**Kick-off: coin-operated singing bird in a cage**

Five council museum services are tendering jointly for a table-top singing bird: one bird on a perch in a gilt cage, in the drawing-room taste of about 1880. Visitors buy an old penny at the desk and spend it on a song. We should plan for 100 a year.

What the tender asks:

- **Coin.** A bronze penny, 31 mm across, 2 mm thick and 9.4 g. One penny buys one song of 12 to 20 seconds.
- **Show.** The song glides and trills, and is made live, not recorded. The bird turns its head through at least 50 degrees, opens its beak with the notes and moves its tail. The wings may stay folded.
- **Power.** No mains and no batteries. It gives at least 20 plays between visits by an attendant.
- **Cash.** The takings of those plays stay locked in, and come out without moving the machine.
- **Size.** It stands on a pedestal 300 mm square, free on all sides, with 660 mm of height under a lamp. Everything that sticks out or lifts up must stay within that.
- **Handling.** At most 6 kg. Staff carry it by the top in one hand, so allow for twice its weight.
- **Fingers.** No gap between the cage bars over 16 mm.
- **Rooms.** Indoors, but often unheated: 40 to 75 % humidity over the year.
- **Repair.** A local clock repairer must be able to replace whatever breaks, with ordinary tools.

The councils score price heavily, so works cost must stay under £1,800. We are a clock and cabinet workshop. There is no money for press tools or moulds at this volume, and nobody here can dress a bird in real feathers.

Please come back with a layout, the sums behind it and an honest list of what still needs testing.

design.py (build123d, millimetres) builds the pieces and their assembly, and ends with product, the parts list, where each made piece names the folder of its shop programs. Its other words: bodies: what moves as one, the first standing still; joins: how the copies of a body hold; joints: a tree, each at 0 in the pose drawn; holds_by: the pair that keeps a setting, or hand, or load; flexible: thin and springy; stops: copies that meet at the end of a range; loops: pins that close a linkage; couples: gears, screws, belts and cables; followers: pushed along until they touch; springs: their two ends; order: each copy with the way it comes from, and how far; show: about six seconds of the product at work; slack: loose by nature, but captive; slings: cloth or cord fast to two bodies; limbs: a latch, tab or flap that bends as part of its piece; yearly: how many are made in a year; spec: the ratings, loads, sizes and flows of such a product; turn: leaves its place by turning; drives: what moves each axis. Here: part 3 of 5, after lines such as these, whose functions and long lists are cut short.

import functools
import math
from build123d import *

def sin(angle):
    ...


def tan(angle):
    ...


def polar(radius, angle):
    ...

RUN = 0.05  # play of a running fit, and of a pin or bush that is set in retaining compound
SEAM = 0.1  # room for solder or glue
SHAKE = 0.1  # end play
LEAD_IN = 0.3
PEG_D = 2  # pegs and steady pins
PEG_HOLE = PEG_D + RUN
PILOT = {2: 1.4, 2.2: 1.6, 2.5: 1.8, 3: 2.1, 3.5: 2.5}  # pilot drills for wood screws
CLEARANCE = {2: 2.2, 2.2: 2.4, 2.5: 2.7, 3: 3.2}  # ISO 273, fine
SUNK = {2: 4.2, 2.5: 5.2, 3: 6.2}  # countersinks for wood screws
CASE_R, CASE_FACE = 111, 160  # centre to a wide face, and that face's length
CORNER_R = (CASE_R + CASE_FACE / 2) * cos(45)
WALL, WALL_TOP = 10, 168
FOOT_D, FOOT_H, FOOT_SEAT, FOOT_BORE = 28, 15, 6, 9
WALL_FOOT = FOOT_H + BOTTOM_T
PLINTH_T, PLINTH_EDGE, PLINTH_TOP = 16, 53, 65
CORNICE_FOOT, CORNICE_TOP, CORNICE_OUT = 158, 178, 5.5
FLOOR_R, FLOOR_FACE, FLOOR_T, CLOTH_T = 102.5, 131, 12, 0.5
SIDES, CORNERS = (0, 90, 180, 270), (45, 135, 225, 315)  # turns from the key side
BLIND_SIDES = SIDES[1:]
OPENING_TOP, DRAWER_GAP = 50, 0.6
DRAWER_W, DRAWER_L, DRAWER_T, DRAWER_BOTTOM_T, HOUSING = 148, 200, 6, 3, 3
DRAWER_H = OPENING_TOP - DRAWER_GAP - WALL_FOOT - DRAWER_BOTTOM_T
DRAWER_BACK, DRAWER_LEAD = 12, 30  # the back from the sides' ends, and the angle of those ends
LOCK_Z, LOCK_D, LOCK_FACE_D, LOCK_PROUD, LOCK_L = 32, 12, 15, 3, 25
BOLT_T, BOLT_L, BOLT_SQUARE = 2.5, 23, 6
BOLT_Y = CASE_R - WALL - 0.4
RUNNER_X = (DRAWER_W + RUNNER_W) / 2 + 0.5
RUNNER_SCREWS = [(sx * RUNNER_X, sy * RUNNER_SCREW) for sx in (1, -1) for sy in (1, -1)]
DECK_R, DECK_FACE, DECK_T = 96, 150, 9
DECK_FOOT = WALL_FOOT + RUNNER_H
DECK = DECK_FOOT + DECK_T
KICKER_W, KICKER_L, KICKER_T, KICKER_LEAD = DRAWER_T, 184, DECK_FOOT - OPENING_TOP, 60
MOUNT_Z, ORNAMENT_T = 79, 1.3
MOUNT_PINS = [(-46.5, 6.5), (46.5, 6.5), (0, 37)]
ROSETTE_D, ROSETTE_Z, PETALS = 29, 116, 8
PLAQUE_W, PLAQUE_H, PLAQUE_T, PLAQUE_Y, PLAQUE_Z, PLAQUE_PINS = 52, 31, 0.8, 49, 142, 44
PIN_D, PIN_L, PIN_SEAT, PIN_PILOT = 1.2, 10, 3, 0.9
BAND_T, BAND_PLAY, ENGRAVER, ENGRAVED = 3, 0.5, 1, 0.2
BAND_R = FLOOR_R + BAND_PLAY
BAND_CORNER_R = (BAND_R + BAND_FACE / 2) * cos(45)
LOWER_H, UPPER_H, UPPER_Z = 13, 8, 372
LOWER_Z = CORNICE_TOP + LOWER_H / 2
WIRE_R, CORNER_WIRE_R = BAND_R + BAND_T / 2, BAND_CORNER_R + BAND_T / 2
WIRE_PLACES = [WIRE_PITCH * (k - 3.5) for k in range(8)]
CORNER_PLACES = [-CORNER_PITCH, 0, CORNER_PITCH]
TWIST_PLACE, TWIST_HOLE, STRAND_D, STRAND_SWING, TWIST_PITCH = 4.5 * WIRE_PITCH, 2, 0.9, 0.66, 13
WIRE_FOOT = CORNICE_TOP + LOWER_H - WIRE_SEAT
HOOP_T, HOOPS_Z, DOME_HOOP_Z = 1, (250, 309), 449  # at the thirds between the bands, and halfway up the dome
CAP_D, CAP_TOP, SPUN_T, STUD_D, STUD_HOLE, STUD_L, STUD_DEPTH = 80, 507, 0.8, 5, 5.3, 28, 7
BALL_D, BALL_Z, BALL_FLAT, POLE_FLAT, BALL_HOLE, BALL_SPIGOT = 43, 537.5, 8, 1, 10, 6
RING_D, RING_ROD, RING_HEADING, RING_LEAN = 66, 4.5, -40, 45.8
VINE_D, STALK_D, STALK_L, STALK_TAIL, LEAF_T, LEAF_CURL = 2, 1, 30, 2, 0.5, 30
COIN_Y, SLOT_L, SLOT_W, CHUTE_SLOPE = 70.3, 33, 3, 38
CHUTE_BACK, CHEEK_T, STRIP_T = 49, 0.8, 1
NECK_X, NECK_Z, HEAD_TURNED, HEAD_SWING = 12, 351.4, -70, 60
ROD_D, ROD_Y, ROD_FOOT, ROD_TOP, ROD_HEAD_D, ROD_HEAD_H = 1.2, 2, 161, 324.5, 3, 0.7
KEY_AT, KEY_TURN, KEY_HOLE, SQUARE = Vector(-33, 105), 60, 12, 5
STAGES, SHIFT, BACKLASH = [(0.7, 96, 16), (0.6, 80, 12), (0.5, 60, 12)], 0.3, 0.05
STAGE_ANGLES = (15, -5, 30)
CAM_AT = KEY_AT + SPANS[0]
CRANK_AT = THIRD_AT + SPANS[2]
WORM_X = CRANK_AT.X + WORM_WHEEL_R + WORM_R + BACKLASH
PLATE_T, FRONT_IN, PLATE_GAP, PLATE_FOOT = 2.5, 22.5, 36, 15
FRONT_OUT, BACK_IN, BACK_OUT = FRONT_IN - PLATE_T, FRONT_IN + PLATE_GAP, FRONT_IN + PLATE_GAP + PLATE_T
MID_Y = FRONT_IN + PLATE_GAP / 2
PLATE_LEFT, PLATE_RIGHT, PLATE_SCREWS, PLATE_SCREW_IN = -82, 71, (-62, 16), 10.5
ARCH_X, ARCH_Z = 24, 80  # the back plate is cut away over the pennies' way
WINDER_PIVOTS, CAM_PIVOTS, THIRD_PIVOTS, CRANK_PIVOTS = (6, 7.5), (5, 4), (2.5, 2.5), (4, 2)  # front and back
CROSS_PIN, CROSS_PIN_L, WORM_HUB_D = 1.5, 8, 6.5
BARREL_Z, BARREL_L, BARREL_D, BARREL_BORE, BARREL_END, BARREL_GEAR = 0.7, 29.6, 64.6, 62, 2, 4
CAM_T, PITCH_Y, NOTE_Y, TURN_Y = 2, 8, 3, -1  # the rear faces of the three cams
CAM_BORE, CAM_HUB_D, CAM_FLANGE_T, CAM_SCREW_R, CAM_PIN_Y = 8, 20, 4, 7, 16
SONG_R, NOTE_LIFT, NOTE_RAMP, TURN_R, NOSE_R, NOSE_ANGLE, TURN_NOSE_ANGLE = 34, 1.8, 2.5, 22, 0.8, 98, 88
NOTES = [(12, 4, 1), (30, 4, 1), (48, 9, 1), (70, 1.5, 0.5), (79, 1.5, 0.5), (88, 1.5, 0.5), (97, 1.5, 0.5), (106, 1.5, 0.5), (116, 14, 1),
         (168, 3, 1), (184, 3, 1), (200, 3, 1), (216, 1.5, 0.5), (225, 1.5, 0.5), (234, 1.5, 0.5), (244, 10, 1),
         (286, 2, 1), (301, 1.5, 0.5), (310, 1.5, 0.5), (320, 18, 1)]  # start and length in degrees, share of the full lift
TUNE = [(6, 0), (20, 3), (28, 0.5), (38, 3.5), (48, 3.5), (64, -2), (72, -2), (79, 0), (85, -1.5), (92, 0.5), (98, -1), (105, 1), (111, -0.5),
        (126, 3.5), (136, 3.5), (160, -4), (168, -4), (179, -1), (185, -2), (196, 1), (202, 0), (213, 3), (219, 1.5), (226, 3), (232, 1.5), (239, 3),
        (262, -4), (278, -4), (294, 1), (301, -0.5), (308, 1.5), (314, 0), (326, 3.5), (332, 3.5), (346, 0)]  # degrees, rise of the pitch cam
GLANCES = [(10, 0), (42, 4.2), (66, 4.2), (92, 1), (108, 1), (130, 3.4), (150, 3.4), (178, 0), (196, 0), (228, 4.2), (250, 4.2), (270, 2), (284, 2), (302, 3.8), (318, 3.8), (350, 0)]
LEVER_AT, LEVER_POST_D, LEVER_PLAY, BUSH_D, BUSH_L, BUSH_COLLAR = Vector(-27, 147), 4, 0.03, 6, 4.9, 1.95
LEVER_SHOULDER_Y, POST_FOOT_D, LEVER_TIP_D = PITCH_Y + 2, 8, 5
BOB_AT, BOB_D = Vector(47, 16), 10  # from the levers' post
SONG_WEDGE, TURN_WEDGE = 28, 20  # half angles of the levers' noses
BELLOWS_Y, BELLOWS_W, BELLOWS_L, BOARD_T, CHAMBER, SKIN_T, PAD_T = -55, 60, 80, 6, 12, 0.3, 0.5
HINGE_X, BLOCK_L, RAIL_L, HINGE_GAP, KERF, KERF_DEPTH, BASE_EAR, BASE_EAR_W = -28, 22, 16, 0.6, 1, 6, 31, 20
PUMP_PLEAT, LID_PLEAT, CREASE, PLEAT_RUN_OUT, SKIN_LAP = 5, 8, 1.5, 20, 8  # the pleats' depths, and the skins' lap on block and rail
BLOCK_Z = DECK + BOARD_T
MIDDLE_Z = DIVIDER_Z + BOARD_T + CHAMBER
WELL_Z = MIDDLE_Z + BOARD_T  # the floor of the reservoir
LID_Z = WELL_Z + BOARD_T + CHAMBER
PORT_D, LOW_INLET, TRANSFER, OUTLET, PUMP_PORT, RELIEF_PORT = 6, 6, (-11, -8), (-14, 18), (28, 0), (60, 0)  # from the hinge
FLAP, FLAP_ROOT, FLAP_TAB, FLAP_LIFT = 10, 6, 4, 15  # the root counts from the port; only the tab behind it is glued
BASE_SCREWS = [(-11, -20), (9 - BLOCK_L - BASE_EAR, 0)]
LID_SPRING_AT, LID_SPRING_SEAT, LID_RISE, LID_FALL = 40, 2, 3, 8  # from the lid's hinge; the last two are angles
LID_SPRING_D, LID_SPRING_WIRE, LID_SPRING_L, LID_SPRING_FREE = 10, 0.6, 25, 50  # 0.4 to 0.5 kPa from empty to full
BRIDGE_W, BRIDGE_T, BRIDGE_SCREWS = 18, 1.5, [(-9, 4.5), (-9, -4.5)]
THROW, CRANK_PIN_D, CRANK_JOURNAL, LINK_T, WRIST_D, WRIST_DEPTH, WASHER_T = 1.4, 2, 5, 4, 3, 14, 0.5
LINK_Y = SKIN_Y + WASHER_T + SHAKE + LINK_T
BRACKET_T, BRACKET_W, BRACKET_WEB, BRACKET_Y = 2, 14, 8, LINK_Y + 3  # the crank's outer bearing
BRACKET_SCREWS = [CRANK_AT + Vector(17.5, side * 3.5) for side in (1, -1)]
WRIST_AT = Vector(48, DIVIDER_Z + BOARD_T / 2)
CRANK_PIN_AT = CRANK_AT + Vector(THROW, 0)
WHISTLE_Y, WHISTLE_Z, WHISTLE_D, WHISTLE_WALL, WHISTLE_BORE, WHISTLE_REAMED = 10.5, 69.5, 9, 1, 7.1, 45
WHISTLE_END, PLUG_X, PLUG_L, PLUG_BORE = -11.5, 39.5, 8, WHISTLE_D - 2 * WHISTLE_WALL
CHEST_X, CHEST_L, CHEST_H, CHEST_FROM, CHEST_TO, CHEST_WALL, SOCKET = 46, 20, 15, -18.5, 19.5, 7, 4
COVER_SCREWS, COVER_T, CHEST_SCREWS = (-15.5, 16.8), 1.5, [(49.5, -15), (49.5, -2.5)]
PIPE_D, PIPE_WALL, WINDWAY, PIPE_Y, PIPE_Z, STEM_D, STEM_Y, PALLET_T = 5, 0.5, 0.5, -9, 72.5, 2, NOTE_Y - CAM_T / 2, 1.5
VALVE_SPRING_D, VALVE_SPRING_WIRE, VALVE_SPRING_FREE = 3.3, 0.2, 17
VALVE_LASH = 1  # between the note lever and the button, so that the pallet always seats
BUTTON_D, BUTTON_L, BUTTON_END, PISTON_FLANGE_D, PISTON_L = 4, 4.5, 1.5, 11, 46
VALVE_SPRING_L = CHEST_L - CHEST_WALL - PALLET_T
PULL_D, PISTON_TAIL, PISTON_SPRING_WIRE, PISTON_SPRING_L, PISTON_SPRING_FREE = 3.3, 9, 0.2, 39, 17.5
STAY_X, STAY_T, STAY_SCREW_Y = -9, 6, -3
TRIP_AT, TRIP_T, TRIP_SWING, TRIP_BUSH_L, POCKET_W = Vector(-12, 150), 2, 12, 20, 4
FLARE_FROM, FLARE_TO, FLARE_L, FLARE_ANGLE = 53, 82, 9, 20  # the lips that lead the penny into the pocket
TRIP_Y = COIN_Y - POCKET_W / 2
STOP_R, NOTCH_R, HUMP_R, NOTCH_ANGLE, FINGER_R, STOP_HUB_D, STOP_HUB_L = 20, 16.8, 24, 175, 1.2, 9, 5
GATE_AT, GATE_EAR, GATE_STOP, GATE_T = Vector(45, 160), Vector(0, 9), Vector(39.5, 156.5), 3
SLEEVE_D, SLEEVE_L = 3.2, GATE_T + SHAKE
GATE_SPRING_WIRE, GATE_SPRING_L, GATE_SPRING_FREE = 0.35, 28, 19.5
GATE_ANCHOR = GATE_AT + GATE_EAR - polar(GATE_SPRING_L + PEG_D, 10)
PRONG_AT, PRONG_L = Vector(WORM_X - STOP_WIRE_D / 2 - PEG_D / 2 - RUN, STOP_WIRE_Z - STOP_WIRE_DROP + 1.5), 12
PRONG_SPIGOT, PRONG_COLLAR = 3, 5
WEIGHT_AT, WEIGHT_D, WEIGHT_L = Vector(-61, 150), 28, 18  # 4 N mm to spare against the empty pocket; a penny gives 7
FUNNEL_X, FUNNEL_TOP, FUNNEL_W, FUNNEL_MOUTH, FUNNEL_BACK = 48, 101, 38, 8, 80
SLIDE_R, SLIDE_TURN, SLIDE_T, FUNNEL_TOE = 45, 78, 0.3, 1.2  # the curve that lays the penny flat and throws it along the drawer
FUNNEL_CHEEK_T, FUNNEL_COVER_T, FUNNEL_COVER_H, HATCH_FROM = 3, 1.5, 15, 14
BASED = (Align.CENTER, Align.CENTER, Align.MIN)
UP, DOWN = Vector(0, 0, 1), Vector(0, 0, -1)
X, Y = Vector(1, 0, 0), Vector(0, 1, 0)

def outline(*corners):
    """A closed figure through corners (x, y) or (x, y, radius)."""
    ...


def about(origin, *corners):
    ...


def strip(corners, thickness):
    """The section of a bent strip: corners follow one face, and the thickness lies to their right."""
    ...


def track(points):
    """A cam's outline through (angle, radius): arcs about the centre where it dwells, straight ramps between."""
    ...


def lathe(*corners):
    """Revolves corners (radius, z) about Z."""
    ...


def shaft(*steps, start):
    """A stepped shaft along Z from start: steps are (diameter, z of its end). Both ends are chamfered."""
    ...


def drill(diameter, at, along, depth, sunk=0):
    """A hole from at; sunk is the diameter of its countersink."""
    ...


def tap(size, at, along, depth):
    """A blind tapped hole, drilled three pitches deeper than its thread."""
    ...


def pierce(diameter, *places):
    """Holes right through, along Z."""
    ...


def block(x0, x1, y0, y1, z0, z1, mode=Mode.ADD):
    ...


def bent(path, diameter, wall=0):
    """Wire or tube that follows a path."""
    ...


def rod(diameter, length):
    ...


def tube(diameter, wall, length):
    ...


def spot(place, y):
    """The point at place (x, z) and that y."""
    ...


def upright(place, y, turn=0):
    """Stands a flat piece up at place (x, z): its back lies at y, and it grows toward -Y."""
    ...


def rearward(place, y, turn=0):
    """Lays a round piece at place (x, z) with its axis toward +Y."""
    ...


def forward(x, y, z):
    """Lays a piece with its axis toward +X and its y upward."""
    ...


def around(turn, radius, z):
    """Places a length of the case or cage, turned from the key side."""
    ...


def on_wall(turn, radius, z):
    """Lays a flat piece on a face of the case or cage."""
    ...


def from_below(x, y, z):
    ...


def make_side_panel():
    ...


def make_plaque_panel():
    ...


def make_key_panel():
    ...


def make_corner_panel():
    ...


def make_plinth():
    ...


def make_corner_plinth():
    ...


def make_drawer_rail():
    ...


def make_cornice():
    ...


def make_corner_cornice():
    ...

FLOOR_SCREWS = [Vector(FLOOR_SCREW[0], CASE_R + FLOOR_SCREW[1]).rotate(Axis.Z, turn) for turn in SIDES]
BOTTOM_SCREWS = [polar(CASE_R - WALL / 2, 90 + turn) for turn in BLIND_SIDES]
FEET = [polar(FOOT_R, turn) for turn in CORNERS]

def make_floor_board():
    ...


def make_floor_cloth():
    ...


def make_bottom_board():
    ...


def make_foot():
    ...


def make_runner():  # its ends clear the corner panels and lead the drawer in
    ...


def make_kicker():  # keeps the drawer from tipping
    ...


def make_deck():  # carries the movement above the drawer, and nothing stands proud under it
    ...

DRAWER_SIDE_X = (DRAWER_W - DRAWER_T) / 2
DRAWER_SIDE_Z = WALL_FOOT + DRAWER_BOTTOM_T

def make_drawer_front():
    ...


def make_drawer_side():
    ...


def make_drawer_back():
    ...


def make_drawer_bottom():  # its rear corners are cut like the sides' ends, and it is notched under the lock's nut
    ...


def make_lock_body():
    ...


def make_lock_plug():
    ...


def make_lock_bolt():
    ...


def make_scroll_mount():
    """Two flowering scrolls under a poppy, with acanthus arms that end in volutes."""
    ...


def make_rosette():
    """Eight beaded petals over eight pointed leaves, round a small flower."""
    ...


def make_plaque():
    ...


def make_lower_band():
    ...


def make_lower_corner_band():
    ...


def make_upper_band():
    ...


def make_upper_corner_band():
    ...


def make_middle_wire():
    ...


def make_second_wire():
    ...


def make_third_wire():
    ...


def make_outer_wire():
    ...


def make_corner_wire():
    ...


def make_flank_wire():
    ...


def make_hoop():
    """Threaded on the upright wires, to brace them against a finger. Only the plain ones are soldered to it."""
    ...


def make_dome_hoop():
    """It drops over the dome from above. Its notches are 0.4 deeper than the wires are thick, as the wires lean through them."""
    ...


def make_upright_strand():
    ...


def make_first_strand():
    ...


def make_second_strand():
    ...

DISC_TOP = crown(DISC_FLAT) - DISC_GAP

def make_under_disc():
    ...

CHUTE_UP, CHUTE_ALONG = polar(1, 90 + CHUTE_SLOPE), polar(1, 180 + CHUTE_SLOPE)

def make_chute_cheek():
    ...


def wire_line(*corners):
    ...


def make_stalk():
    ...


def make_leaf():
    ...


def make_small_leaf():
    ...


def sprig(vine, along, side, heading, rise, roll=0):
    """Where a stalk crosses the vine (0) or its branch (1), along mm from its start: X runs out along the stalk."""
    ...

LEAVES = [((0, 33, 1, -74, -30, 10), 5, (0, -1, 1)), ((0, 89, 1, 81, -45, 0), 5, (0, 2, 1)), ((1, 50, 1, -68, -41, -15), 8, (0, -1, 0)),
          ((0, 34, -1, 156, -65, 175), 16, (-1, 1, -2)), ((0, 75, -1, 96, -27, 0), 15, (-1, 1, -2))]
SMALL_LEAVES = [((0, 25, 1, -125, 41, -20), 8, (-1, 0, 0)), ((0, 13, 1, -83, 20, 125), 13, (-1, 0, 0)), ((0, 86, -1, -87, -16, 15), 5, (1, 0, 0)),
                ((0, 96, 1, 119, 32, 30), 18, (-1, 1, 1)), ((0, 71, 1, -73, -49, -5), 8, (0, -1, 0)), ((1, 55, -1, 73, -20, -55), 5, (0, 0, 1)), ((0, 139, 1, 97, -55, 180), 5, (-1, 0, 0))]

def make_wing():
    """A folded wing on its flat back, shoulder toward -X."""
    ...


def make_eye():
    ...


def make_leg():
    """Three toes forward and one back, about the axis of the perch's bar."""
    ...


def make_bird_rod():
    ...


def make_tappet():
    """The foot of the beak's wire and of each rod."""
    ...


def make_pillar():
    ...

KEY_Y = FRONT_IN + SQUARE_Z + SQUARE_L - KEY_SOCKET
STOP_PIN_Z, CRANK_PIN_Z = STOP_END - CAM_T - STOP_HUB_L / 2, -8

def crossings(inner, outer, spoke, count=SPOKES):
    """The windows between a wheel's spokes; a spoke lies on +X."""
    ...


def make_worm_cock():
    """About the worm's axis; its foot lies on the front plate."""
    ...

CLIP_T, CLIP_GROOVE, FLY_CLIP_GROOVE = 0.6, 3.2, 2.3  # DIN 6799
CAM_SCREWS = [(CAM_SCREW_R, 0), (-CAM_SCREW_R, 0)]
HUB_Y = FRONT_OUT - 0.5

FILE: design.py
def cam(points, nose, radius):
    """A plate cam through (degrees of the song, radius), which its lever meets at the angle nose."""
    with BuildSketch(mode=Mode.PRIVATE) as face:
        add(track([(nose + angle, r) for angle, r in points]))
        fillet(face.vertices(), radius)
    extrude(face.sketch, CAM_T)
    pierce(CAM_BORE, (0, 0))
    pierce(CLEARANCE[2.5], *CAM_SCREWS)


def make_pitch_cam():
    with BuildPart() as piece:
        cam([(angle, SONG_R + rise) for angle, rise in TUNE], NOSE_ANGLE, 1.6)
        crossings(CAM_HUB_D / 2 + 1, SONG_R - 8, 4, 6)
    return piece.part


def make_note_cam():
    """Each tooth opens the air valve and the beak for one note."""
    points = []
    for start, length, share in NOTES:
        lift = NOTE_LIFT * share
        ramp = NOTE_RAMP * lift
        points += [(start - ramp / 2, SONG_R), (start + ramp / 2, SONG_R + lift), (start + ramp / 2 + length, SONG_R + lift), (start + 1.5 * ramp + length, SONG_R)]
    with BuildPart() as piece:
        cam(points, NOSE_ANGLE, 1.1)
        crossings(CAM_HUB_D / 2 + 1, SONG_R - 5, 4, 6)
    return piece.part


def make_head_cam():
    with BuildPart() as piece:
        cam([(angle, TURN_R + rise) for angle, rise in GLANCES], TURN_NOSE_ANGLE, 5)
    return piece.part


def make_cam_hub():
    """Along +Z from the front plate's side."""
    flange = HUB_Y - PITCH_Y
    with BuildPart() as piece:
        shaft((10, flange - CAM_FLANGE_T), (CAM_HUB_D, flange), (CAM_BORE - RUN, HUB_Y - TURN_Y + CAM_T), start=0)
        pierce(CAM_PIVOTS[0], (0, 0))
        pierce(2.5, *CAM_SCREWS)
        drill(CROSS_PIN, (0, -6, HUB_Y - CAM_PIN_Y), Y, 12)
    return piece.part


def cam_spacer(thickness):
    with BuildPart() as piece:
        Cylinder(CAM_HUB_D / 2 + 1, thickness, align=BASED)
        pierce(CAM_BORE + 0.2, (0, 0))
        pierce(CLEARANCE[2.5], *CAM_SCREWS)
    return piece.part


def make_thick_spacer():
    return cam_spacer(PITCH_Y - CAM_T - NOTE_Y)


def make_thin_spacer():
    return cam_spacer(NOTE_Y - CAM_T - TURN_Y)


LEVER_PAD, LEVER_DROP = ROD_FOOT - LEVER_AT.Y, LEVER_AT.Y - WHISTLE_Z


def nose(radius, angle, half):
    """The corner of a wedge of that half angle whose rounded tip rests on a cam."""
    return CAM_AT + polar(radius + NOSE_R, angle) - polar(NOSE_R / sin(half), angle) - LEVER_AT


def make_song_lever():
    """A nose for the cam, a pad for a rod, a sickle that reaches round the cam to the piston or the valve, and a bob that outweighs the sickle."""
    tip = nose(SONG_R, NOSE_ANGLE, SONG_WEDGE)
    with BuildPart() as piece:
        with BuildSketch():
            add(outline((tip, NOSE_R), (tip + polar(10, NOSE_ANGLE - SONG_WEDGE), 2), BOB_AT - Y * 3, BOB_AT + Y, (33, LEVER_PAD, 5), (15, LEVER_PAD, 10), (-4, 4), (-20, -22, 20), (-20, -48, 20),
                        (-1.5, 9 - LEVER_DROP, 4), (-1.5, -LEVER_DROP), (1.5, -LEVER_DROP), (1.5, 10 - LEVER_DROP, 5), (-13, -46, 18), (-13, -24, 18), (2, -3), (16, 8, 6), (tip + polar(8.5, NOSE_ANGLE + SONG_WEDGE), 1.5)))
            Circle(5.5)
            with Locations((0, -LEVER_DROP)):
                Circle(LEVER_TIP_D / 2)
            with Locations(BOB_AT):
                Circle(BOB_D / 2)
        extrude(amount=CAM_T)
        pierce(BUSH_D, (0, 0))
    return piece.part


def make_head_lever():
    tip = nose(TURN_R, TURN_NOSE_ANGLE, TURN_WEDGE)
    with BuildPart() as piece:
        with BuildSketch():
            add(outline((tip, NOSE_R), (tip + polar(12, TURN_NOSE_ANGLE - TURN_WEDGE), 6), (34, LEVER_PAD, 3), (15, LEVER_PAD, 10), (-3, 4), (2, -3), (18, 7, 6), (tip + polar(17, TURN_NOSE_ANGLE + TURN_WEDGE), 3)))
            Circle(5.5)
        extrude(amount=CAM_T)
        pierce(BUSH_D, (0, 0))
    return piece.part


def bush(length):
    with BuildPart() as piece:
        shaft((8, 0), (BUSH_D - RUN, length - BUSH_COLLAR), start=-BUSH_COLLAR)
        pierce(LEVER_POST_D, (0, 0))
    return piece.part


def make_lever_bush():
    return bush(BUSH_L)


def make_coin_bush():
    """Long, so that the pocket stays under the slot."""
    return bush(TRIP_BUSH_L)


def post(shoulder, room):
    """A post with room for its levers' bushes, and a groove for the clip; a screw draws it onto its plate."""
    groove, journal = shoulder + room, LEVER_POST_D - LEVER_PLAY
    with BuildPart() as piece:
        shaft((POST_FOOT_D, shoulder), (journal, groove), (CLIP_GROOVE, groove + CLIP_T + RUN), (journal, groove + 2), start=0)
        tap(2.5, (0, 0, 0), UP, 4.3)
    return piece.part


TRIP_SHOULDER = TRIP_Y - TRIP_T - BUSH_COLLAR - SHAKE - BACK_OUT
LEVER_ROOM, TRIP_ROOM = 3 * (BUSH_L + SHAKE), TRIP_BUSH_L + 2 * SHAKE


def make_lever_post():
    return post(FRONT_OUT - LEVER_SHOULDER_Y, LEVER_ROOM)


def make_trip_post():
    return post(TRIP_SHOULDER, TRIP_ROOM)


def make_spring_anchor():
    reach = FRONT_OUT - WHISTLE_Y
    with BuildPart() as piece:
        shaft((3 - RUN, 0), (4, reach - 2), (PEG_D, reach + 2), (4, reach + 3), start=-PLATE_T)
    return piece.part


def make_piston_spring():
    return tube(PULL_D, PISTON_SPRING_WIRE, PISTON_SPRING_L)


# Bellows, drawn about the hinge of the divider

def bellows_board(start, end):
    block(start, end, -BELLOWS_W / 2, BELLOWS_W / 2, 0, BOARD_T)


def kerf(start, z):
    block(start, start + KERF_DEPTH, -BELLOWS_W / 2, BELLOWS_W / 2, z - KERF / 2, z + KERF / 2, Mode.SUBTRACT)

def make_bellows_base():
    with BuildPart() as piece:
        half, ear = BELLOWS_W / 2, BASE_EAR_W / 2
        side = [(BELLOWS_L, half), (-BLOCK_L, half), (-BLOCK_L, ear, 5), (-BLOCK_L - BASE_EAR, ear, 5)]
        extrude(outline(*side, *[(x, -y, *radius) for x, y, *radius in side[::-1]]), BOARD_T)
        pierce(CLEARANCE[3], BASE_SCREWS[0])
        drill(CLEARANCE[3], (*BASE_SCREWS[1], BOARD_T), DOWN, BOARD_T, sunk=SUNK[3])
    return piece.part


BLOCK_H = MIDDLE_Z - BLOCK_Z
INLETS = [(LOW_INLET, CHAMBER / 2), (0, BLOCK_H - CHAMBER / 2)]


def make_bellows_block():
    """With an inlet for each pump, the lower pump's way up to the reservoir, and the way down from there to the pipe."""
    with BuildPart() as piece:
        block(-BLOCK_L, 0, -BELLOWS_W / 2, BELLOWS_W / 2, 0, BLOCK_H)
        kerf(-KERF_DEPTH, BLOCK_H / 2)
        for y, z in INLETS:
            drill(PORT_D, (0, y, z), -X, BLOCK_L)
        drill(PORT_D, (0, TRANSFER[1], CHAMBER / 2), -X, PORT_D / 2 - TRANSFER[0])
        drill(PORT_D - 1, (*TRANSFER, BLOCK_H), DOWN, BLOCK_H - CHAMBER / 2)
        drill(PIPE_D - 1, (*OUTLET, BLOCK_H), DOWN, MIDDLE_Z - PIPE_Z)
        drill(PIPE_D + SEAM, (OUTLET[0], BELLOWS_W / 2, PIPE_Z - BLOCK_Z), -Y, BELLOWS_W / 2 - OUTLET[1] + PIPE_D / 2)
        drill(PILOT[3], BASE_SCREWS[0], UP, 12)
    return piece.part


def make_divider():
    with BuildPart() as piece:
        bellows_board(HINGE_GAP, BELLOWS_L)
        kerf(HINGE_GAP, BOARD_T / 2)
        drill(WRIST_D, (WRIST_AT.X - HINGE_X, BELLOWS_W / 2, BOARD_T / 2), -Y, WRIST_DEPTH)
    return piece.part


def make_middle_board():
    with BuildPart() as piece:
        bellows_board(-BLOCK_L, BELLOWS_L)
        pierce(PORT_D, PUMP_PORT, TRANSFER, OUTLET)
    return piece.part


def make_reservoir_floor():
    """It lies on the middle board, set back so that the reservoir covers the block's ports."""
    with BuildPart() as piece:
        bellows_board(-BLOCK_L - RAIL_L, BELLOWS_L - BLOCK_L)
        pierce(PORT_D, PUMP_PORT, TRANSFER, OUTLET)
    return piece.part


def make_lid_rail():
    with BuildPart() as piece:
        block(-RAIL_L, 0, -BELLOWS_W / 2, BELLOWS_W / 2, 0, CHAMBER + BOARD_T)
        kerf(-KERF_DEPTH, CHAMBER + BOARD_T / 2)
        for x, y in BRIDGE_SCREWS:
            drill(PILOT[2.2], (x, y, CHAMBER + BOARD_T), DOWN, 11)
    return piece.part


def make_reservoir_lid():
    with BuildPart() as piece:
        bellows_board(HINGE_GAP, BELLOWS_L)
        kerf(HINGE_GAP, BOARD_T / 2)
        pierce(PORT_D, RELIEF_PORT)
        drill(LID_SPRING_D + 0.5, (LID_SPRING_AT, 0, BOARD_T), DOWN, LID_SPRING_SEAT)
    return piece.part


def make_hinge_strip():
    with BuildPart() as piece:
        block(-KERF_DEPTH, KERF_DEPTH + HINGE_GAP, -BELLOWS_W / 2, BELLOWS_W / 2, 0, KERF)
    return piece.part


def pleated(chambers, pleat, grow, beyond):
    """The room inside a skin, grown all round, from the foot of its lowest board: flush with each board's edge, and drawn in halfway between them."""
    def plan(depth, z):
        half = BELLOWS_W / 2 + grow
        side = [(-SKIN_LAP - beyond, half), (HINGE_GAP + 1, half), (PLEAT_RUN_OUT, half - depth), (BELLOWS_L + grow - depth, half - depth)]
        return [Vector(x, y, z) for x, y in side] + [Vector(x, -y, z) for x, y in side[::-1]]

    levels, slant = [plan(0, -beyond)], (CHAMBER - CREASE) / 2
    shift = grow * math.tan(math.atan(pleat / slant) / 2)
    for k in range(chambers):
        foot, top = BOARD_T + k * (CHAMBER + BOARD_T) + shift, (k + 1) * (CHAMBER + BOARD_T) - shift
        levels += [plan(0, foot), plan(pleat, foot + slant), plan(pleat, top - slant), plan(0, top)]
    levels.append(plan(0, chambers * (CHAMBER + BOARD_T) + BOARD_T + beyond))
    return Solid.make_loft([Wire.make_polygon(corners) for corners in levels], ruled=True)


def bellows_skin(chambers, pleat):
    """One piece of leather round three sides. It is glued to the edge of every board, and laps over the hinge's ends onto the block or rail."""
    with BuildPart() as piece:
        add(pleated(chambers, pleat, SKIN_T, 0))
        add(pleated(chambers, pleat, 0, 1), mode=Mode.SUBTRACT)
    return piece.part


def make_pump_skin():
    with BuildPart() as piece:
        add(bellows_skin(2, PUMP_PLEAT))
        drill(WRIST_D, (WRIST_AT.X - HINGE_X, BELLOWS_W / 2 + SKIN_T, WRIST_AT.Y - DECK), -Y, SKIN_T)
    return piece.part


def make_reservoir_skin():
    return bellows_skin(1, LID_PLEAT)


def make_flap():
    """About its port, with the tab toward +X."""
    with BuildPart() as piece:
        extrude(outline((-FLAP / 2, -FLAP / 2, 1), (FLAP_ROOT + FLAP_TAB, -FLAP / 2, 1), (FLAP_ROOT + FLAP_TAB, FLAP / 2, 1), (-FLAP / 2, FLAP / 2, 1)), SKIN_T)
    return piece.part


def make_relief_weight():
    with BuildPart() as piece:
        shaft((FLAP - 1, 3), start=0)  # lifts at 0.56 kPa, once the lid is at its stop
    return piece.part


BRIDGE_H = LID_SPRING_L - LID_SPRING_SEAT
LID_STOP_D, LID_STOP_SPIGOT = 7.5, 4


def bridge_line():
    """The underside of the bridge, from its end over the lid to its foot on the rail."""
    return [(LID_SPRING_AT + BRIDGE_W / 2, BRIDGE_H), (0, BRIDGE_H, BRIDGE_T), (0, 0, 2 * BRIDGE_T), (-RAIL_L, 0)]


def make_lid_bridge():
    with BuildPart() as piece:
        extrude(Plane.XZ * strip(bridge_line(), BRIDGE_T), BRIDGE_W / 2, both=True)
        pierce(CLEARANCE[2.2], *BRIDGE_SCREWS)
        pierce(LID_STOP_SPIGOT, (LID_SPRING_AT, 0))
    return piece.part


def make_lid_stop():
    """It hangs from the bridge and guides the spring; the lid meets its tip before the skin is taut."""
    reach = LID_SPRING_L - (LID_SPRING_AT + LID_STOP_D / 2 - LEAD_IN - HINGE_GAP / 2) * tan(LID_RISE)
    with BuildPart() as piece:
        shaft((LID_STOP_SPIGOT - SEAM, 0), (LID_STOP_D, round(reach, 1)), start=-BRIDGE_T)
    return piece.part


def make_lid_spring():
    return tube(LID_SPRING_D, LID_SPRING_WIRE, LID_SPRING_L)


CRANK_L, CRANK_NECK, CRANK_PIN_L = HUB_Y - LINK_Y - SHAKE, BRACKET_Y - LINK_Y + 0.5, LINK_T + 3 * SHAKE


def crank_blank():
    with BuildPart() as blank:
        shaft((CRANK_JOURNAL - RUN, CRANK_NECK), (CROSS_PIN_L, CRANK_L), start=-CRANK_PIN_L)
    return blank.part


def make_crank():
    """From the end of its journal, on which the pin stands; the long sleeve carries it past the cams."""
    with BuildPart() as piece:
        add(crank_blank())
        split(bisect_by=Plane.XY)
        with Locations((THROW, 0, -CRANK_PIN_L)):
            Cylinder((CRANK_PIN_D - RUN) / 2, CRANK_PIN_L, align=BASED)
        drill(CRANK_PIVOTS[0], (0, 0, CRANK_L), DOWN, 11)
        drill(CROSS_PIN, (0, -5, CRANK_L - HUB_Y + FRONT_IN + CRANK_PIN_Z), Y, 10)
    return piece.part


def bracket_line():
    """From the crank's axis: the flange with the bearing, the web, and the foot on the front plate."""
    return [(-BRACKET_W / 2, BRACKET_Y), (BRACKET_WEB, BRACKET_Y, BRACKET_T), (BRACKET_WEB, FRONT_OUT, 2 * BRACKET_T), (PLATE_RIGHT - CRANK_AT.X, FRONT_OUT)]


def make_crank_bracket():
    with BuildPart() as piece:
        extrude(strip(bracket_line(), BRACKET_T), BRACKET_W / 2, both=True)
        drill(CRANK_JOURNAL, (0, BRACKET_Y, 0), -Y, BRACKET_T)
        for place in BRACKET_SCREWS:
            drill(3, spot(place - CRANK_AT, FRONT_OUT), -Y, BRACKET_T)  # with room to line the bearing up
    return piece.part


LINK = WRIST_AT - CRANK_PIN_AT


def make_link():
    with BuildPart() as piece:
        with BuildSketch():
            Rectangle(LINK.length, 3.5, align=(Align.MIN, Align.CENTER))
            with Locations((0, 0), (LINK.length, 0)):
                Circle(3.6)
        extrude(amount=LINK_T)
        pierce(CRANK_PIN_D, (0, 0))
        pierce(WRIST_D, (LINK.length, 0))
    return piece.part


def make_wrist_pin():
    with BuildPart() as piece:
        shaft((WRIST_D - RUN, 0), (5, 1), start=BELLOWS_Y + BELLOWS_W / 2 - LINK_Y - WRIST_DEPTH + 1)
    return piece.part


def pipe_path():
    return wire_line((0, 0, 0), (0, PIPE_Y - PIPE_FOOT, 0, 2 * PIPE_D), (CHEST_X + SOCKET - HINGE_X - OUTLET[0], PIPE_Y - PIPE_FOOT, 0))


PIPE_FOOT = BELLOWS_Y + BELLOWS_W / 2 - 8


def make_wind_pipe():
    return bent(pipe_path(), PIPE_D, PIPE_WALL)


# Wind chest and whistle: x is the product's Y, y the height above the deck, and z runs along the whistle

AXIS_H = WHISTLE_Z - DECK


def chest_face(thickness):
    block(CHEST_FROM, CHEST_TO, 0, CHEST_H, 0, thickness)


def chest_room():
    return outline((-12.5, AXIS_H - 5, 2.2), (14, AXIS_H - 5, 2.2), (14, AXIS_H + 5.5, 2.2), (-12.5, AXIS_H + 5.5, 2.2))


def make_wind_chest():
    with BuildPart() as piece:
        chest_face(CHEST_L)
        extrude(Plane.XY.offset(CHEST_WALL) * chest_room(), CHEST_L, mode=Mode.SUBTRACT)
        for y, height, socket, port in [(WHISTLE_Y, AXIS_H, WHISTLE_D, 4), (PIPE_Y, PIPE_Z - DECK, PIPE_D, 4)]:
            drill(socket + SEAM, (y, height, 0), UP, SOCKET)
            drill(port, (y, height, 0), UP, CHEST_WALL)
        drill(STEM_D + RUN, (STEM_Y, AXIS_H, 0), UP, CHEST_WALL)
        for y in COVER_SCREWS:
            tap(2, (y, AXIS_H, CHEST_L), DOWN, 5)
        for x, y in CHEST_SCREWS:
            tap(2.5, (y, 0, x - CHEST_X), Y, 4)
    return piece.part


def chest_sheet(thickness):
    with BuildPart() as piece:
        chest_face(thickness)
        pierce(CLEARANCE[2], *[(y, AXIS_H) for y in COVER_SCREWS])
    return piece.part


def make_chest_gasket():
    with BuildPart() as piece:
        add(chest_sheet(PAD_T))
        extrude(chest_room(), PAD_T, mode=Mode.SUBTRACT)
    return piece.part


def make_chest_cover():
    return chest_sheet(COVER_T)


def pallet(thickness, bore):
    """About the stem; it reaches across the whistle's port, and the chest's walls keep it level."""
    reach = WHISTLE_Y - STEM_Y + 3.2
    with BuildPart() as piece:
        extrude(outline((-3.5, -2.5, 2), (reach, -4.7, 2.4), (reach, 5.2, 2.4), (-3.5, 2.5, 2)), thickness)
        pierce(bore, (0, 0))
    return piece.part


def make_pallet():
    return pallet(PALLET_T, STEM_D + RUN)


def make_pallet_pad():
    return pallet(PAD_T, STEM_D + 0.2)


BUTTON_X = LEVER_AT.X + LEVER_TIP_D / 2 + VALVE_LASH
STEM_X = BUTTON_X + BUTTON_END
STEM_L = CHEST_X + CHEST_WALL + 7 - STEM_X


def make_valve_stem():
    return rod(STEM_D, STEM_L)


def make_valve_button():
    """Wide enough for the note lever's side play."""
    with BuildPart() as piece:
        shaft((BUTTON_D, BUTTON_L), start=0)
        drill(STEM_D + RUN, (0, 0, BUTTON_END), UP, BUTTON_L)
    return piece.part


def make_valve_spring():
    return tube(VALVE_SPRING_D, VALVE_SPRING_WIRE, VALVE_SPRING_L)


def make_whistle_stay():
    with BuildPart() as piece:
        extrude(outline((STAY_SCREW_Y - 3, 0), (WHISTLE_Y + 7, 0), (WHISTLE_Y + 7, AXIS_H + 7, 5), (STAY_SCREW_Y - 3, AXIS_H + 7, 5)), STAY_T)
        pierce(WHISTLE_D + SEAM, (WHISTLE_Y, AXIS_H))
        pierce(STEM_D + SEAM, (STEM_Y, AXIS_H))
        tap(2.5, (STAY_SCREW_Y, 0, STAY_T / 2), Y, 4)
    return piece.part


WHISTLE_L, WINDOW_Z, WINDOW_FLOOR, LIP_ANGLE = CHEST_X + SOCKET - WHISTLE_END, PLUG_X - WHISTLE_END, 2.7, 25


def make_whistle():
    """The window is one slanting cut, which leaves the lip."""
    with BuildPart() as piece:
        Cylinder(WHISTLE_D / 2, WHISTLE_L, align=BASED)
        pierce(PLUG_BORE, (0, 0))
        drill(WHISTLE_BORE, (0, 0, 0), UP, WHISTLE_REAMED)
        with Locations(Pos(0, WINDOW_FLOOR, WINDOW_Z) * Rot(LIP_ANGLE, 0, 0)):
            Box(2 * WHISTLE_D, 5, 10, align=(Align.CENTER, Align.MIN, Align.MAX), mode=Mode.SUBTRACT)
    return piece.part


def make_whistle_plug():
    with BuildPart() as piece:
        Cylinder((PLUG_BORE - RUN) / 2, PLUG_L, align=BASED)
        block(-WHISTLE_D, WHISTLE_D, PLUG_BORE / 2 - WINDWAY, WHISTLE_D, 0, PLUG_L, Mode.SUBTRACT)  # the windway
    return piece.part


def make_piston():
    """About the lever's tip, which pushes its flange; the spring hooks into its tail."""
    flange = LEVER_TIP_D / 2 + 0.02
    with BuildPart() as piece:
        shaft((PULL_D, flange), (PISTON_FLANGE_D, flange + 2), (WHISTLE_BORE - RUN, flange + PISTON_L), start=-PISTON_TAIL)
        drill(1, (0, -PULL_D, 1.8 - PISTON_TAIL), Y, 2 * PULL_D)
    return piece.part


# Coin work

FINGER_AT = CAM_AT + polar(NOTCH_R + FINGER_R + 0.2, NOTCH_ANGLE)
POCKET_TOP, POCKET_FOOT, POCKET_END = 164.5, 132, 87.5


def make_stop_wheel():
    """The finger drops into the notch at the end of the song; the hump opens the coin's gate halfway."""
    points = [(-9, STOP_R), (-6, NOTCH_R), (8, NOTCH_R), (22, STOP_R), *[(118 + 15 * k, STOP_R + (HUMP_R - STOP_R) * k / 4) for k in range(5)], (196, HUMP_R), (220, STOP_R)]
    with BuildPart() as piece:
        with BuildSketch() as face:
            add(track([(NOTCH_ANGLE + angle, radius) for angle, radius in points]))
            fillet(face.vertices(), 1.1)
        extrude(amount=CAM_T)
        Cylinder(STOP_HUB_D / 2, CAM_T + STOP_HUB_L, align=BASED)
        pierce(CAM_PIVOTS[1], (0, 0))
        drill(CROSS_PIN, (0, -5, CAM_T + STOP_HUB_L / 2), Y, 10)
    return piece.part


def flare(origin, thickness, side):
    """A lip on the pocket's upper edge, bent toward that side of a plate that is drawn about origin."""
    top, face = POCKET_TOP - origin.Y, thickness * (side > 0)
    knee = Vector(top + thickness * tan(FLARE_ANGLE / 2), face)
    line = [(top - 1, face), (knee, thickness), knee + polar(FLARE_L, side * FLARE_ANGLE)]
    extrude(Plane.YZ.offset(FLARE_FROM - origin.X) * strip(line[::side], thickness), FLARE_TO - FLARE_FROM, dir=X)


def make_coin_lever():
    """The pocket's inner cheek, the finger for the stop wheel, a horn for the gate's spring and a slotted arm for the weight."""
    finger = FINGER_AT + polar(FINGER_R / sin(14), NOTCH_ANGLE + 180)
    with BuildPart() as piece:
        with BuildSketch():
            add(about(TRIP_AT, (finger, FINGER_R), (finger + polar(11, NOTCH_ANGLE - 14), 1.5), (-21, 134, 10), (-9, 145, 3), (38, 145, 4), (46, POCKET_FOOT, 3), (POCKET_END, POCKET_FOOT, 2), (POCKET_END, POCKET_TOP, 2),
                      (36.5, POCKET_TOP, 3), (36.5, TRIP_AT.Y, 1), (GATE_ANCHOR.X + 4, TRIP_AT.Y, 3), (GATE_ANCHOR.X + 3, GATE_ANCHOR.Y + 3, 2.5), (GATE_ANCHOR.X - 3, GATE_ANCHOR.Y + 3, 2.5),
                      (GATE_ANCHOR.X - 5, 154.5, 4), (WEIGHT_AT.X - 9, 154.5, 4), (WEIGHT_AT.X - 9, 145.5, 4), (-19, 145.5, 3), (-26, 136, 10), (finger + polar(16.5, NOTCH_ANGLE + 14), 2)))
            with Locations(WEIGHT_AT - TRIP_AT):
                SlotOverall(11, CLEARANCE[2.5], mode=Mode.SUBTRACT)
        extrude(amount=TRIP_T)
        flare(TRIP_AT, TRIP_T, 1)
        pierce(BUSH_D, (0, 0))
        pierce(PEG_HOLE, *[place - TRIP_AT for place in (GATE_STOP, GATE_ANCHOR)])
        pierce(PRONG_SPIGOT + RUN, PRONG_AT - TRIP_AT)
        pierce(2, GATE_AT - TRIP_AT)
    return piece.part


LEDGE_AT = Vector(POCKET_END, POCKET_TOP)
LEDGE_TIP = Vector(83.5, 142.5) - polar(11, 40)


def make_pocket_ledge():
    with BuildPart() as piece:
        extrude(about(LEDGE_AT, LEDGE_AT, (85, POCKET_TOP), (83.5, 160), (83.5, 142.5), (LEDGE_TIP, 0.5), (LEDGE_TIP.X + 1.5, POCKET_FOOT + 1), (POCKET_END, POCKET_FOOT + 1)), POCKET_W)
    return piece.part


def make_pocket_cheek():
    """It covers the gate's whole swing, and its far end is soldered to the gate's steady pin."""
    foot, nose, brow = POCKET_FOOT + 1, GATE_STOP.X - 2.2, GATE_STOP.Y + 2.2
    with BuildPart() as piece:
        extrude(about(LEDGE_AT, (LEDGE_AT, 1), (POCKET_END, foot, 1), (nose, foot, 4), (nose, brow, 2), (GATE_STOP.X + 2.2, brow, 1.5), (GATE_STOP.X + 3, GATE_AT.Y - 4, 1),
                      (GATE_AT.X + 4, GATE_AT.Y - 4, 2), (GATE_AT.X + 4, POCKET_TOP, 1)), CHEEK_T)
        flare(LEDGE_AT, CHEEK_T, -1)
        pierce(PEG_HOLE, GATE_STOP - LEDGE_AT)
    return piece.part


def make_prong():
    """Soldered into the lever up to its collar."""
    with BuildPart() as piece:
        shaft((PRONG_SPIGOT, 0), (PRONG_COLLAR, 1.5), (PEG_D, PRONG_L), start=SEAM - TRIP_T)
    return piece.part


def make_pivot_sleeve():
    """The gate turns on it, and a screw clamps it end to end."""
    with BuildPart() as piece:
        Cylinder((SLEEVE_D - RUN) / 2, SLEEVE_L, align=BASED)
        pierce(2.1, (0, 0))
    return piece.part


def make_gate():
    """Its upright face holds the penny on the ledge until the trip pin lifts its tail."""
    with BuildPart() as piece:
        with BuildSketch():
            add(outline((5.5, -5, 6), (5.5, -23, 1), (2, -23, 1), (-0.5, -13.5, 4), (-0.5, -2.5), (-14.5, -2.5, 1), (-14.5, 0.7, 1), (-2.6, 1.8), (-2.6, GATE_EAR.Y + 2.6, 2.5), (2.6, GATE_EAR.Y + 2.6, 2.5), (2.6, 5)))
            Circle(3.5)
        extrude(amount=GATE_T)
        pierce(SLEEVE_D, (0, 0))
        pierce(PEG_HOLE, GATE_EAR)
    return piece.part


def make_gate_spring():
    return tube(PULL_D, GATE_SPRING_WIRE, GATE_SPRING_L)


PEG_L = 10.5


def make_spring_peg():
    with BuildPart() as piece:
        shaft((PEG_D, PEG_L), (3.5, PEG_L + 0.8), start=0)
    return piece.part


def make_counterweight():
    with BuildPart() as piece:
        shaft((WEIGHT_D, WEIGHT_L), start=0)
        tap(2.5, (0, 0, 0), UP, 5)
    return piece.part


SLIDE_CENTRE = Vector(COIN_Y + FUNNEL_MOUTH / 2 - SLIDE_R, DECK_FOOT + FUNNEL_TOE + (SLIDE_R + SLIDE_T) * sin(SLIDE_TURN))
FUNNEL_FRONT = COIN_Y - FUNNEL_MOUTH / 2


def slide_line(radius):
    """The penny's way as (y, z): straight down, then round toward the back of the drawer."""
    knee = SLIDE_CENTRE + Vector(radius, -radius * tan(SLIDE_TURN / 2))
    return [Vector(knee.X, FUNNEL_TOP), (knee, radius), SLIDE_CENTRE + polar(radius, -SLIDE_TURN) + polar(1, -90 - SLIDE_TURN)]


def make_funnel():
    """It stands in the deck's hatch, between its cheeks."""
    way = slide_line(SLIDE_R + SLIDE_T)
    with BuildPart() as piece:
        extrude(outline(*way, (way[-1].X, DECK_FOOT), (FUNNEL_BACK, DECK_FOOT), (FUNNEL_BACK, FUNNEL_TOP)), FUNNEL_W)
    return piece.part


def make_funnel_lining():
    with BuildPart() as piece:
        extrude(strip(slide_line(SLIDE_R + SLIDE_T), SLIDE_T), FUNNEL_W)
    return piece.part


def make_funnel_cheek():
    """It stands on the deck, and its toe reaches under the back plate."""
    toe, step = SLIDE_CENTRE.X + 8, ARCH_Z - 2
    with BuildPart() as piece:
        extrude(outline((toe, DECK), (FUNNEL_BACK, DECK), (FUNNEL_BACK, FUNNEL_TOP), (FUNNEL_FRONT, FUNNEL_TOP), (FUNNEL_FRONT, step, 2), (BACK_IN - 2, step, 5), (toe, DECK + 4, 2)), FUNNEL_CHEEK_T)
    return piece.part


def make_funnel_cover():
    with BuildPart() as piece:
        Box(FUNNEL_W + 2 * FUNNEL_CHEEK_T, FUNNEL_COVER_H, FUNNEL_COVER_T, align=(Align.CENTER, Align.MAX, Align.MIN))
    return piece.part


# Standard parts

def cross_recess(z, size):
    for turn in (0, 90):
        with Locations(Pos(0, 0, z) * Rot(0, 0, turn)):
            Box(size, size / 5, size * 0.6, mode=Mode.SUBTRACT)


def wood_screw(d, length):
    with BuildPart() as piece:
        lathe((0, -length), (0.1, -length), (d / 2, 1.2 * d - length), (d / 2, -d / 2), (d, 0), (0, 0))
        cross_recess(0, d)
    return piece.part


def raised_screw(d, length):
    """A countersunk wood screw with a domed and slotted head."""
    with BuildPart() as piece:
        lathe((0, -length), (0.1, -length), (d / 2, 1.2 * d - length), (d / 2, -d / 2), (d, 0), (d / 2, 0.4 * d, d), (0, 0.4 * d))
        block(-d, d, -0.3, 0.3, 0, d, Mode.SUBTRACT)
    return piece.part


def pan_screw(d, length, point=0.0):
    head, height = {2: (4, 1.6), 2.2: (4.2, 1.8), 2.5: (5, 2.1), 3: (5.6, 2.4)}[d]
    with BuildPart() as piece:
        lathe((0, -length), (0.2 if point else d * 0.38, -length), (d / 2, (point or d * 0.12) - length), (d / 2, 0), (head / 2, 0), (head / 2, height, height / 2), (0, height))
        cross_recess(height, d)
    return piece.part


def sunk_screw(d, length):
    with BuildPart() as piece:
        lathe((0, -length), (d / 2, -length), (d / 2, -0.62 * d), (1.12 * d, 0), (0, 0))
    return piece.part


def set_screw(d, length):
    with BuildPart() as piece:
        lathe((0, -length), (d * 0.38, -length), (d / 2, d * 0.12 - length), (d / 2, 0), (0, 0))
        with BuildSketch():
            RegularPolygon(d * 0.22, 6, major_radius=False)
        extrude(amount=-d * 0.55, mode=Mode.SUBTRACT)
    return piece.part


def dowel(d, length):
    with BuildPart() as piece:
        shaft((d, length), start=0)
    return piece.part


def spring_pin():
    with BuildPart() as piece:
        add(tube(CROSS_PIN, 0.3, CROSS_PIN_L))
        block(0, CROSS_PIN, -0.05, 0.05, 0, CROSS_PIN_L, Mode.SUBTRACT)
    return piece.part


def nut(bore, flats, height):
    with BuildPart() as piece:
        with BuildSketch():
            RegularPolygon(flats / 2, 6, major_radius=False)
            Circle(bore / 2, mode=Mode.SUBTRACT)
        extrude(amount=height)
    return piece.part


def washer(bore, outside, thickness):
    return tube(outside, (outside - bore) / 2, thickness)


def e_clip(groove, outside):
    with BuildPart() as piece:
        add(washer(groove, outside, CLIP_T))
        block(0, outside, -0.42 * groove, 0.42 * groove, 0, CLIP_T, Mode.SUBTRACT)
    return piece.part


def escutcheon_pin():
    with BuildPart() as piece:
        lathe((0, -PIN_L), (PIN_D / 2, 1.5 - PIN_L), (PIN_D / 2, 0), (1.5, 0), (1.5, 1.2, 1.1), (0, 1.2))
    return piece.part


def threaded_rod(d, length):
    with BuildPart() as piece:
        lathe((0, -length), (d / 2 - 0.6, -length), (d / 2, 0.6 - length), (d / 2, 0), (0, 0))
    return piece.part


# Places

def meshed(stage):
    """The turn of a stage's wheel at which it meshes with its pinion."""
    _, count, leaves = STAGES[stage]
    return STAGE_ANGLES[stage] + (STAGE_ANGLES[stage] + 180 - 180 / leaves) * leaves / count


def wire_places(radius, places, turns):
    """Each wire stands on its band and leans toward the middle."""
    return [around(turn, radius, WIRE_FOOT) * Pos(place, 0) * Rot(0, 0, math.degrees(math.atan2(radius, place))) for turn in turns for place in places]


def side_wires(place):
    return wire_places(WIRE_R, (-place, place), SIDES)


def heading(way):
    return math.degrees(math.atan2(way.Y, way.X))


SPRIGS = [sprig(*hanging) for hanging, _, _ in LEAVES + SMALL_LEAVES]
BLADES = [place * Pos(bare, 0, STALK_D / 2 - 0.1) for place, (_, bare, _) in zip(SPRIGS, LEAVES + SMALL_LEAVES)]
BALL = Pos(0, 0, BALL_Z) * Rot(0, 0, RING_HEADING + 90)
RING_OFFSET = math.sqrt((RING_D / 2) ** 2 - (BALL_D / 2 - SPUN_T / 2) ** 2)
HEAD = Pos(NECK_X, 0, NECK_Z) * Rot(0, 0, HEAD_TURNED)
PLAQUE = on_wall(270, CASE_R, PLAQUE_Z) * Pos(PLAQUE_Y, 0)
LOCK = on_wall(0, CASE_R + PLINTH_T, LOCK_Z)
WINDER = rearward(KEY_AT, FRONT_IN, KEY_TURN)
BARREL = rearward(KEY_AT, FRONT_IN + BARREL_Z, meshed(0) + 4 * 360 / STAGES[0][1])
KEY = rearward(KEY_AT, KEY_Y, KEY_TURN)
WORM = Pos(WORM_X, MID_Y, CRANK_AT.Y)
FLY = Pos(WORM_X, MID_Y, 0)
BELLOWS = Pos(HINGE_X, BELLOWS_Y, 0)
RESERVOIR = BELLOWS * Pos(-BLOCK_L, 0, 0)
FLAP_PLACES = [*[BELLOWS * forward(0, y, BLOCK_Z + z) for y, z in INLETS], *[BELLOWS * Pos(x, y, WELL_Z + BOARD_T) for x, y in (TRANSFER, PUMP_PORT)], RESERVOIR * Pos(*RELIEF_PORT, LID_Z + BOARD_T)]
BRIDGE = RESERVOIR * Pos(0, 0, LID_Z + BOARD_T)
LID_SPRING = BRIDGE * Pos(LID_SPRING_AT, 0, -LID_SPRING_SEAT)
SEAT_X = CHEST_X + CHEST_WALL
GATE_SPRING_Y, GATE_PULL = TRIP_Y + GATE_T + PULL_D / 2 + 0.3, (GATE_AT + GATE_EAR - GATE_ANCHOR).normalized()
CHUTE_NORMAL, CHUTE_WAY = Vector(*spot(CHUTE_UP, 0)), Vector(*spot(CHUTE_ALONG, 0))
ACROSS = Rot(90, 0, 0)

if __name__ == "__main__":
    side_panel, corner_panel, plinth_length, corner_plinth = make_side_panel(), make_corner_panel(), make_plinth(), make_corner_plinth()
    cornice_length, corner_cornice, foot, runner, drawer_side = make_cornice(), make_corner_cornice(), make_foot(), make_runner(), make_drawer_side()
    mount, rosette, pin = make_scroll_mount(), make_rosette(), escutcheon_pin()
    lower_band, lower_corner, upper_band, upper_corner, hoop = make_lower_band(), make_lower_corner_band(), make_upper_band(), make_upper_corner_band(), make_hoop()
    middle_wire, second_wire, third_wire, outer_wire, corner_wire = make_middle_wire(), make_second_wire(), make_third_wire(), make_outer_wire(), make_corner_wire()
    flank_wire, upright_strand, first_strand, second_strand, cheek = make_flank_wire(), make_upright_strand(), make_first_strand(), make_second_strand(), make_chute_cheek()
    stalk, large_leaf, small_leaf, wing, leg, eye = make_stalk(), make_leaf(), make_small_leaf(), make_wing(), make_leg(), make_eye()
    bird_rod, pillar, cock = make_bird_rod(), make_pillar(), make_worm_cock()
    song_lever, lever_bush, peg, tappet = make_song_lever(), make_lever_bush(), make_spring_peg(), make_tappet()

    flap, hinge_strip, kicker, funnel_cheek = make_flap(), make_hinge_strip(), make_kicker(), make_funnel_cheek()
    case_screw, foot_screw, floor_screw, flange_screw, cage_screw = wood_screw(3, 20), wood_screw(3, 30), wood_screw(3, 18), raised_screw(2.5, 10), wood_screw(2, 12)
    deck_bolt, frame_screw, short_screw, cam_screw = sunk_screw(2.5, 12), pan_screw(3, 5), pan_screw(2.5, 6), pan_screw(2.5, 14)
    small_screw, tiny_screw, tapping_screw, shell_screw = pan_screw(2, 6), pan_screw(2, 3), pan_screw(2.2, 9.5, point=1.8), sunk_screw(2, 10)
    flat_washer, clip, cross_pin = washer(3.2, 7, WASHER_T), e_clip(CLIP_GROOVE, 7), Pos(0, 0, -CROSS_PIN_L / 2) * spring_pin()
    assembly = Compound(children=[
        *[around(turn, CASE_R, WALL_FOOT) * side_panel for turn in BLIND_SIDES[:2]],  # Side panel
        around(BLIND_SIDES[2], CASE_R, WALL_FOOT) * make_plaque_panel(),  # Plaque panel-1
        around(0, CASE_R, OPENING_TOP) * make_key_panel(),  # Key panel-1
        *[around(turn, CORNER_R, WALL_FOOT) * corner_panel for turn in CORNERS],  # Corner panel
        *[around(turn, CASE_R, FOOT_H) * plinth_length for turn in BLIND_SIDES],  # Plinth
        *[around(turn, CORNER_R, FOOT_H) * corner_plinth for turn in CORNERS],  # Corner plinth
        around(0, CASE_R, OPENING_TOP) * make_drawer_rail(),  # Drawer rail-1
        *[around(turn, CASE_R, CORNICE_FOOT) * cornice_length for turn in SIDES],  # Cornice
        *[around(turn, CORNER_R, CORNICE_FOOT) * corner_cornice for turn in CORNERS],  # Corner cornice
        Pos(0, 0, CORNICE_TOP) * make_floor_board(),  # Floor board-1
        Pos(0, 0, CORNICE_TOP + FLOOR_T) * make_floor_cloth(),  # Floor cloth-1
        *[from_below(place.X, place.Y, WALL_TOP) * floor_screw for place in FLOOR_SCREWS],  # Floor screw
        Pos(0, 0, FOOT_H) * make_bottom_board(),  # Bottom board-1
        *[Pos(place) * foot for place in FEET],  # Foot
        *[from_below(place.X, place.Y, FOOT_SEAT) * foot_screw for place in FEET],  # Foot screw
        *[Rot(0, 0, turn) * Pos(RUNNER_X, 0, WALL_FOOT) * runner for turn in (0, 180)],  # Runner
        Pos(0, 0, DECK_FOOT) * make_deck(),  # Deck-1
        *[Pos(side * DRAWER_SIDE_X, DECK_R - KICKER_L / 2, OPENING_TOP) * kicker for side in (1, -1)],  # Kicker
        *[from_below(place.X, place.Y, FOOT_H) * case_screw for place in BOTTOM_SCREWS],  # Bottom screw
        *[from_below(x, y, FOOT_H) * case_screw for x, y in RUNNER_SCREWS],  # Runner screw
        *[Pos(x, y, DECK) * case_screw for x, y in RUNNER_SCREWS],  # Deck screw
        around(0, CASE_R, FOOT_H) * make_drawer_front(),  # Drawer front-1
        *[Plane((side * DRAWER_W / 2, CASE_R - DRAWER_L, DRAWER_SIDE_Z + DRAWER_H / 2), x_dir=Y, z_dir=X * -side).location * drawer_side for side in (1, -1)],  # Drawer side
        Pos(0, CASE_R - DRAWER_L + DRAWER_BACK + (DRAWER_T + SEAM) / 2, DRAWER_SIDE_Z) * make_drawer_back(),  # Drawer back-1
        Pos(0, CASE_R - DRAWER_L / 2, WALL_FOOT) * make_drawer_bottom(),  # Drawer bottom-1
        LOCK * make_lock_body(),  # Lock body-1
        LOCK * make_lock_plug(),  # Lock plug-1
        on_wall(0, CASE_R - 3, LOCK_Z) * nut(LOCK_D, 14, 3),  # Lock nut-1
        on_wall(0, BOLT_Y - BOLT_T, LOCK_Z) * make_lock_bolt(),  # Lock bolt-1
        upright((0, LOCK_Z), BOLT_Y - BOLT_T) * flat_washer,  # Washer-1
        upright((0, LOCK_Z), BOLT_Y - BOLT_T - 0.5) * frame_screw,  # Lock screw-1
        *[on_wall(turn, CASE_R, MOUNT_Z) * mount for turn in SIDES],  # Scroll mount
        *[on_wall(turn, CORNER_R, ROSETTE_Z) * rosette for turn in CORNERS],  # Rosette
        PLAQUE * make_plaque(),  # Plaque-1
        *[on_wall(turn, CASE_R, MOUNT_Z) * Pos(x, y, PIN_SEAT) * pin for turn in SIDES for x, y in MOUNT_PINS],  # Pin
        *[on_wall(turn, CORNER_R, ROSETTE_Z) * Pos(0, 0, PIN_SEAT) * pin for turn in CORNERS],  # Pin
        *[PLAQUE * Pos(side * PLAQUE_PINS / 2, 0, PLAQUE_T) * pin for side in (1, -1)],  # Pin

        *[around(turn, BAND_R, LOWER_Z) * lower_band for turn in SIDES],  # Lower band
        *[around(turn, BAND_CORNER_R, LOWER_Z) * lower_corner for turn in CORNERS],  # Lower corner band
        *[around(turn, BAND_R, UPPER_Z) * upper_band for turn in SIDES],  # Upper band
        *[around(turn, BAND_CORNER_R, UPPER_Z) * upper_corner for turn in CORNERS],  # Upper corner band
        *[on_wall(turn, BAND_R + BAND_T, LOWER_Z) * cage_screw for turn in SIDES],  # Cage screw
        *[place * middle_wire for place in side_wires(WIRE_PLACES[4])],  # Middle wire
        *[place * second_wire for place in side_wires(WIRE_PLACES[5])],  # Second wire
        *[place * third_wire for place in side_wires(WIRE_PLACES[6])],  # Third wire
        *[place * outer_wire for place in side_wires(WIRE_PLACES[7])],  # Outer wire
        *[place * corner_wire for place in wire_places(CORNER_WIRE_R, [0], CORNERS)],  # Corner wire
        *[place * flank_wire for place in wire_places(CORNER_WIRE_R, CORNER_PLACES[::2], CORNERS)],  # Flank wire
        *[place * Rot(0, 0, turn) * upright_strand for place in side_wires(TWIST_PLACE) for turn in (0, 180)],  # Upright strand
        *[place * Pos(0, 0, UPPER_Z - WIRE_FOOT) * first_strand for place in side_wires(TWIST_PLACE)],  # First strand
        *[place * Pos(0, 0, UPPER_Z - WIRE_FOOT) * second_strand for place in side_wires(TWIST_PLACE)],  # Second strand
        *[Pos(0, 0, z) * hoop for z in HOOPS_Z],  # Hoop
        Pos(0, 0, DOME_HOOP_Z) * make_dome_hoop(),  # Dome hoop-1
        from_below(0, 0, DISC_TOP - SPUN_T) * make_under_disc(),  # Under disc-1
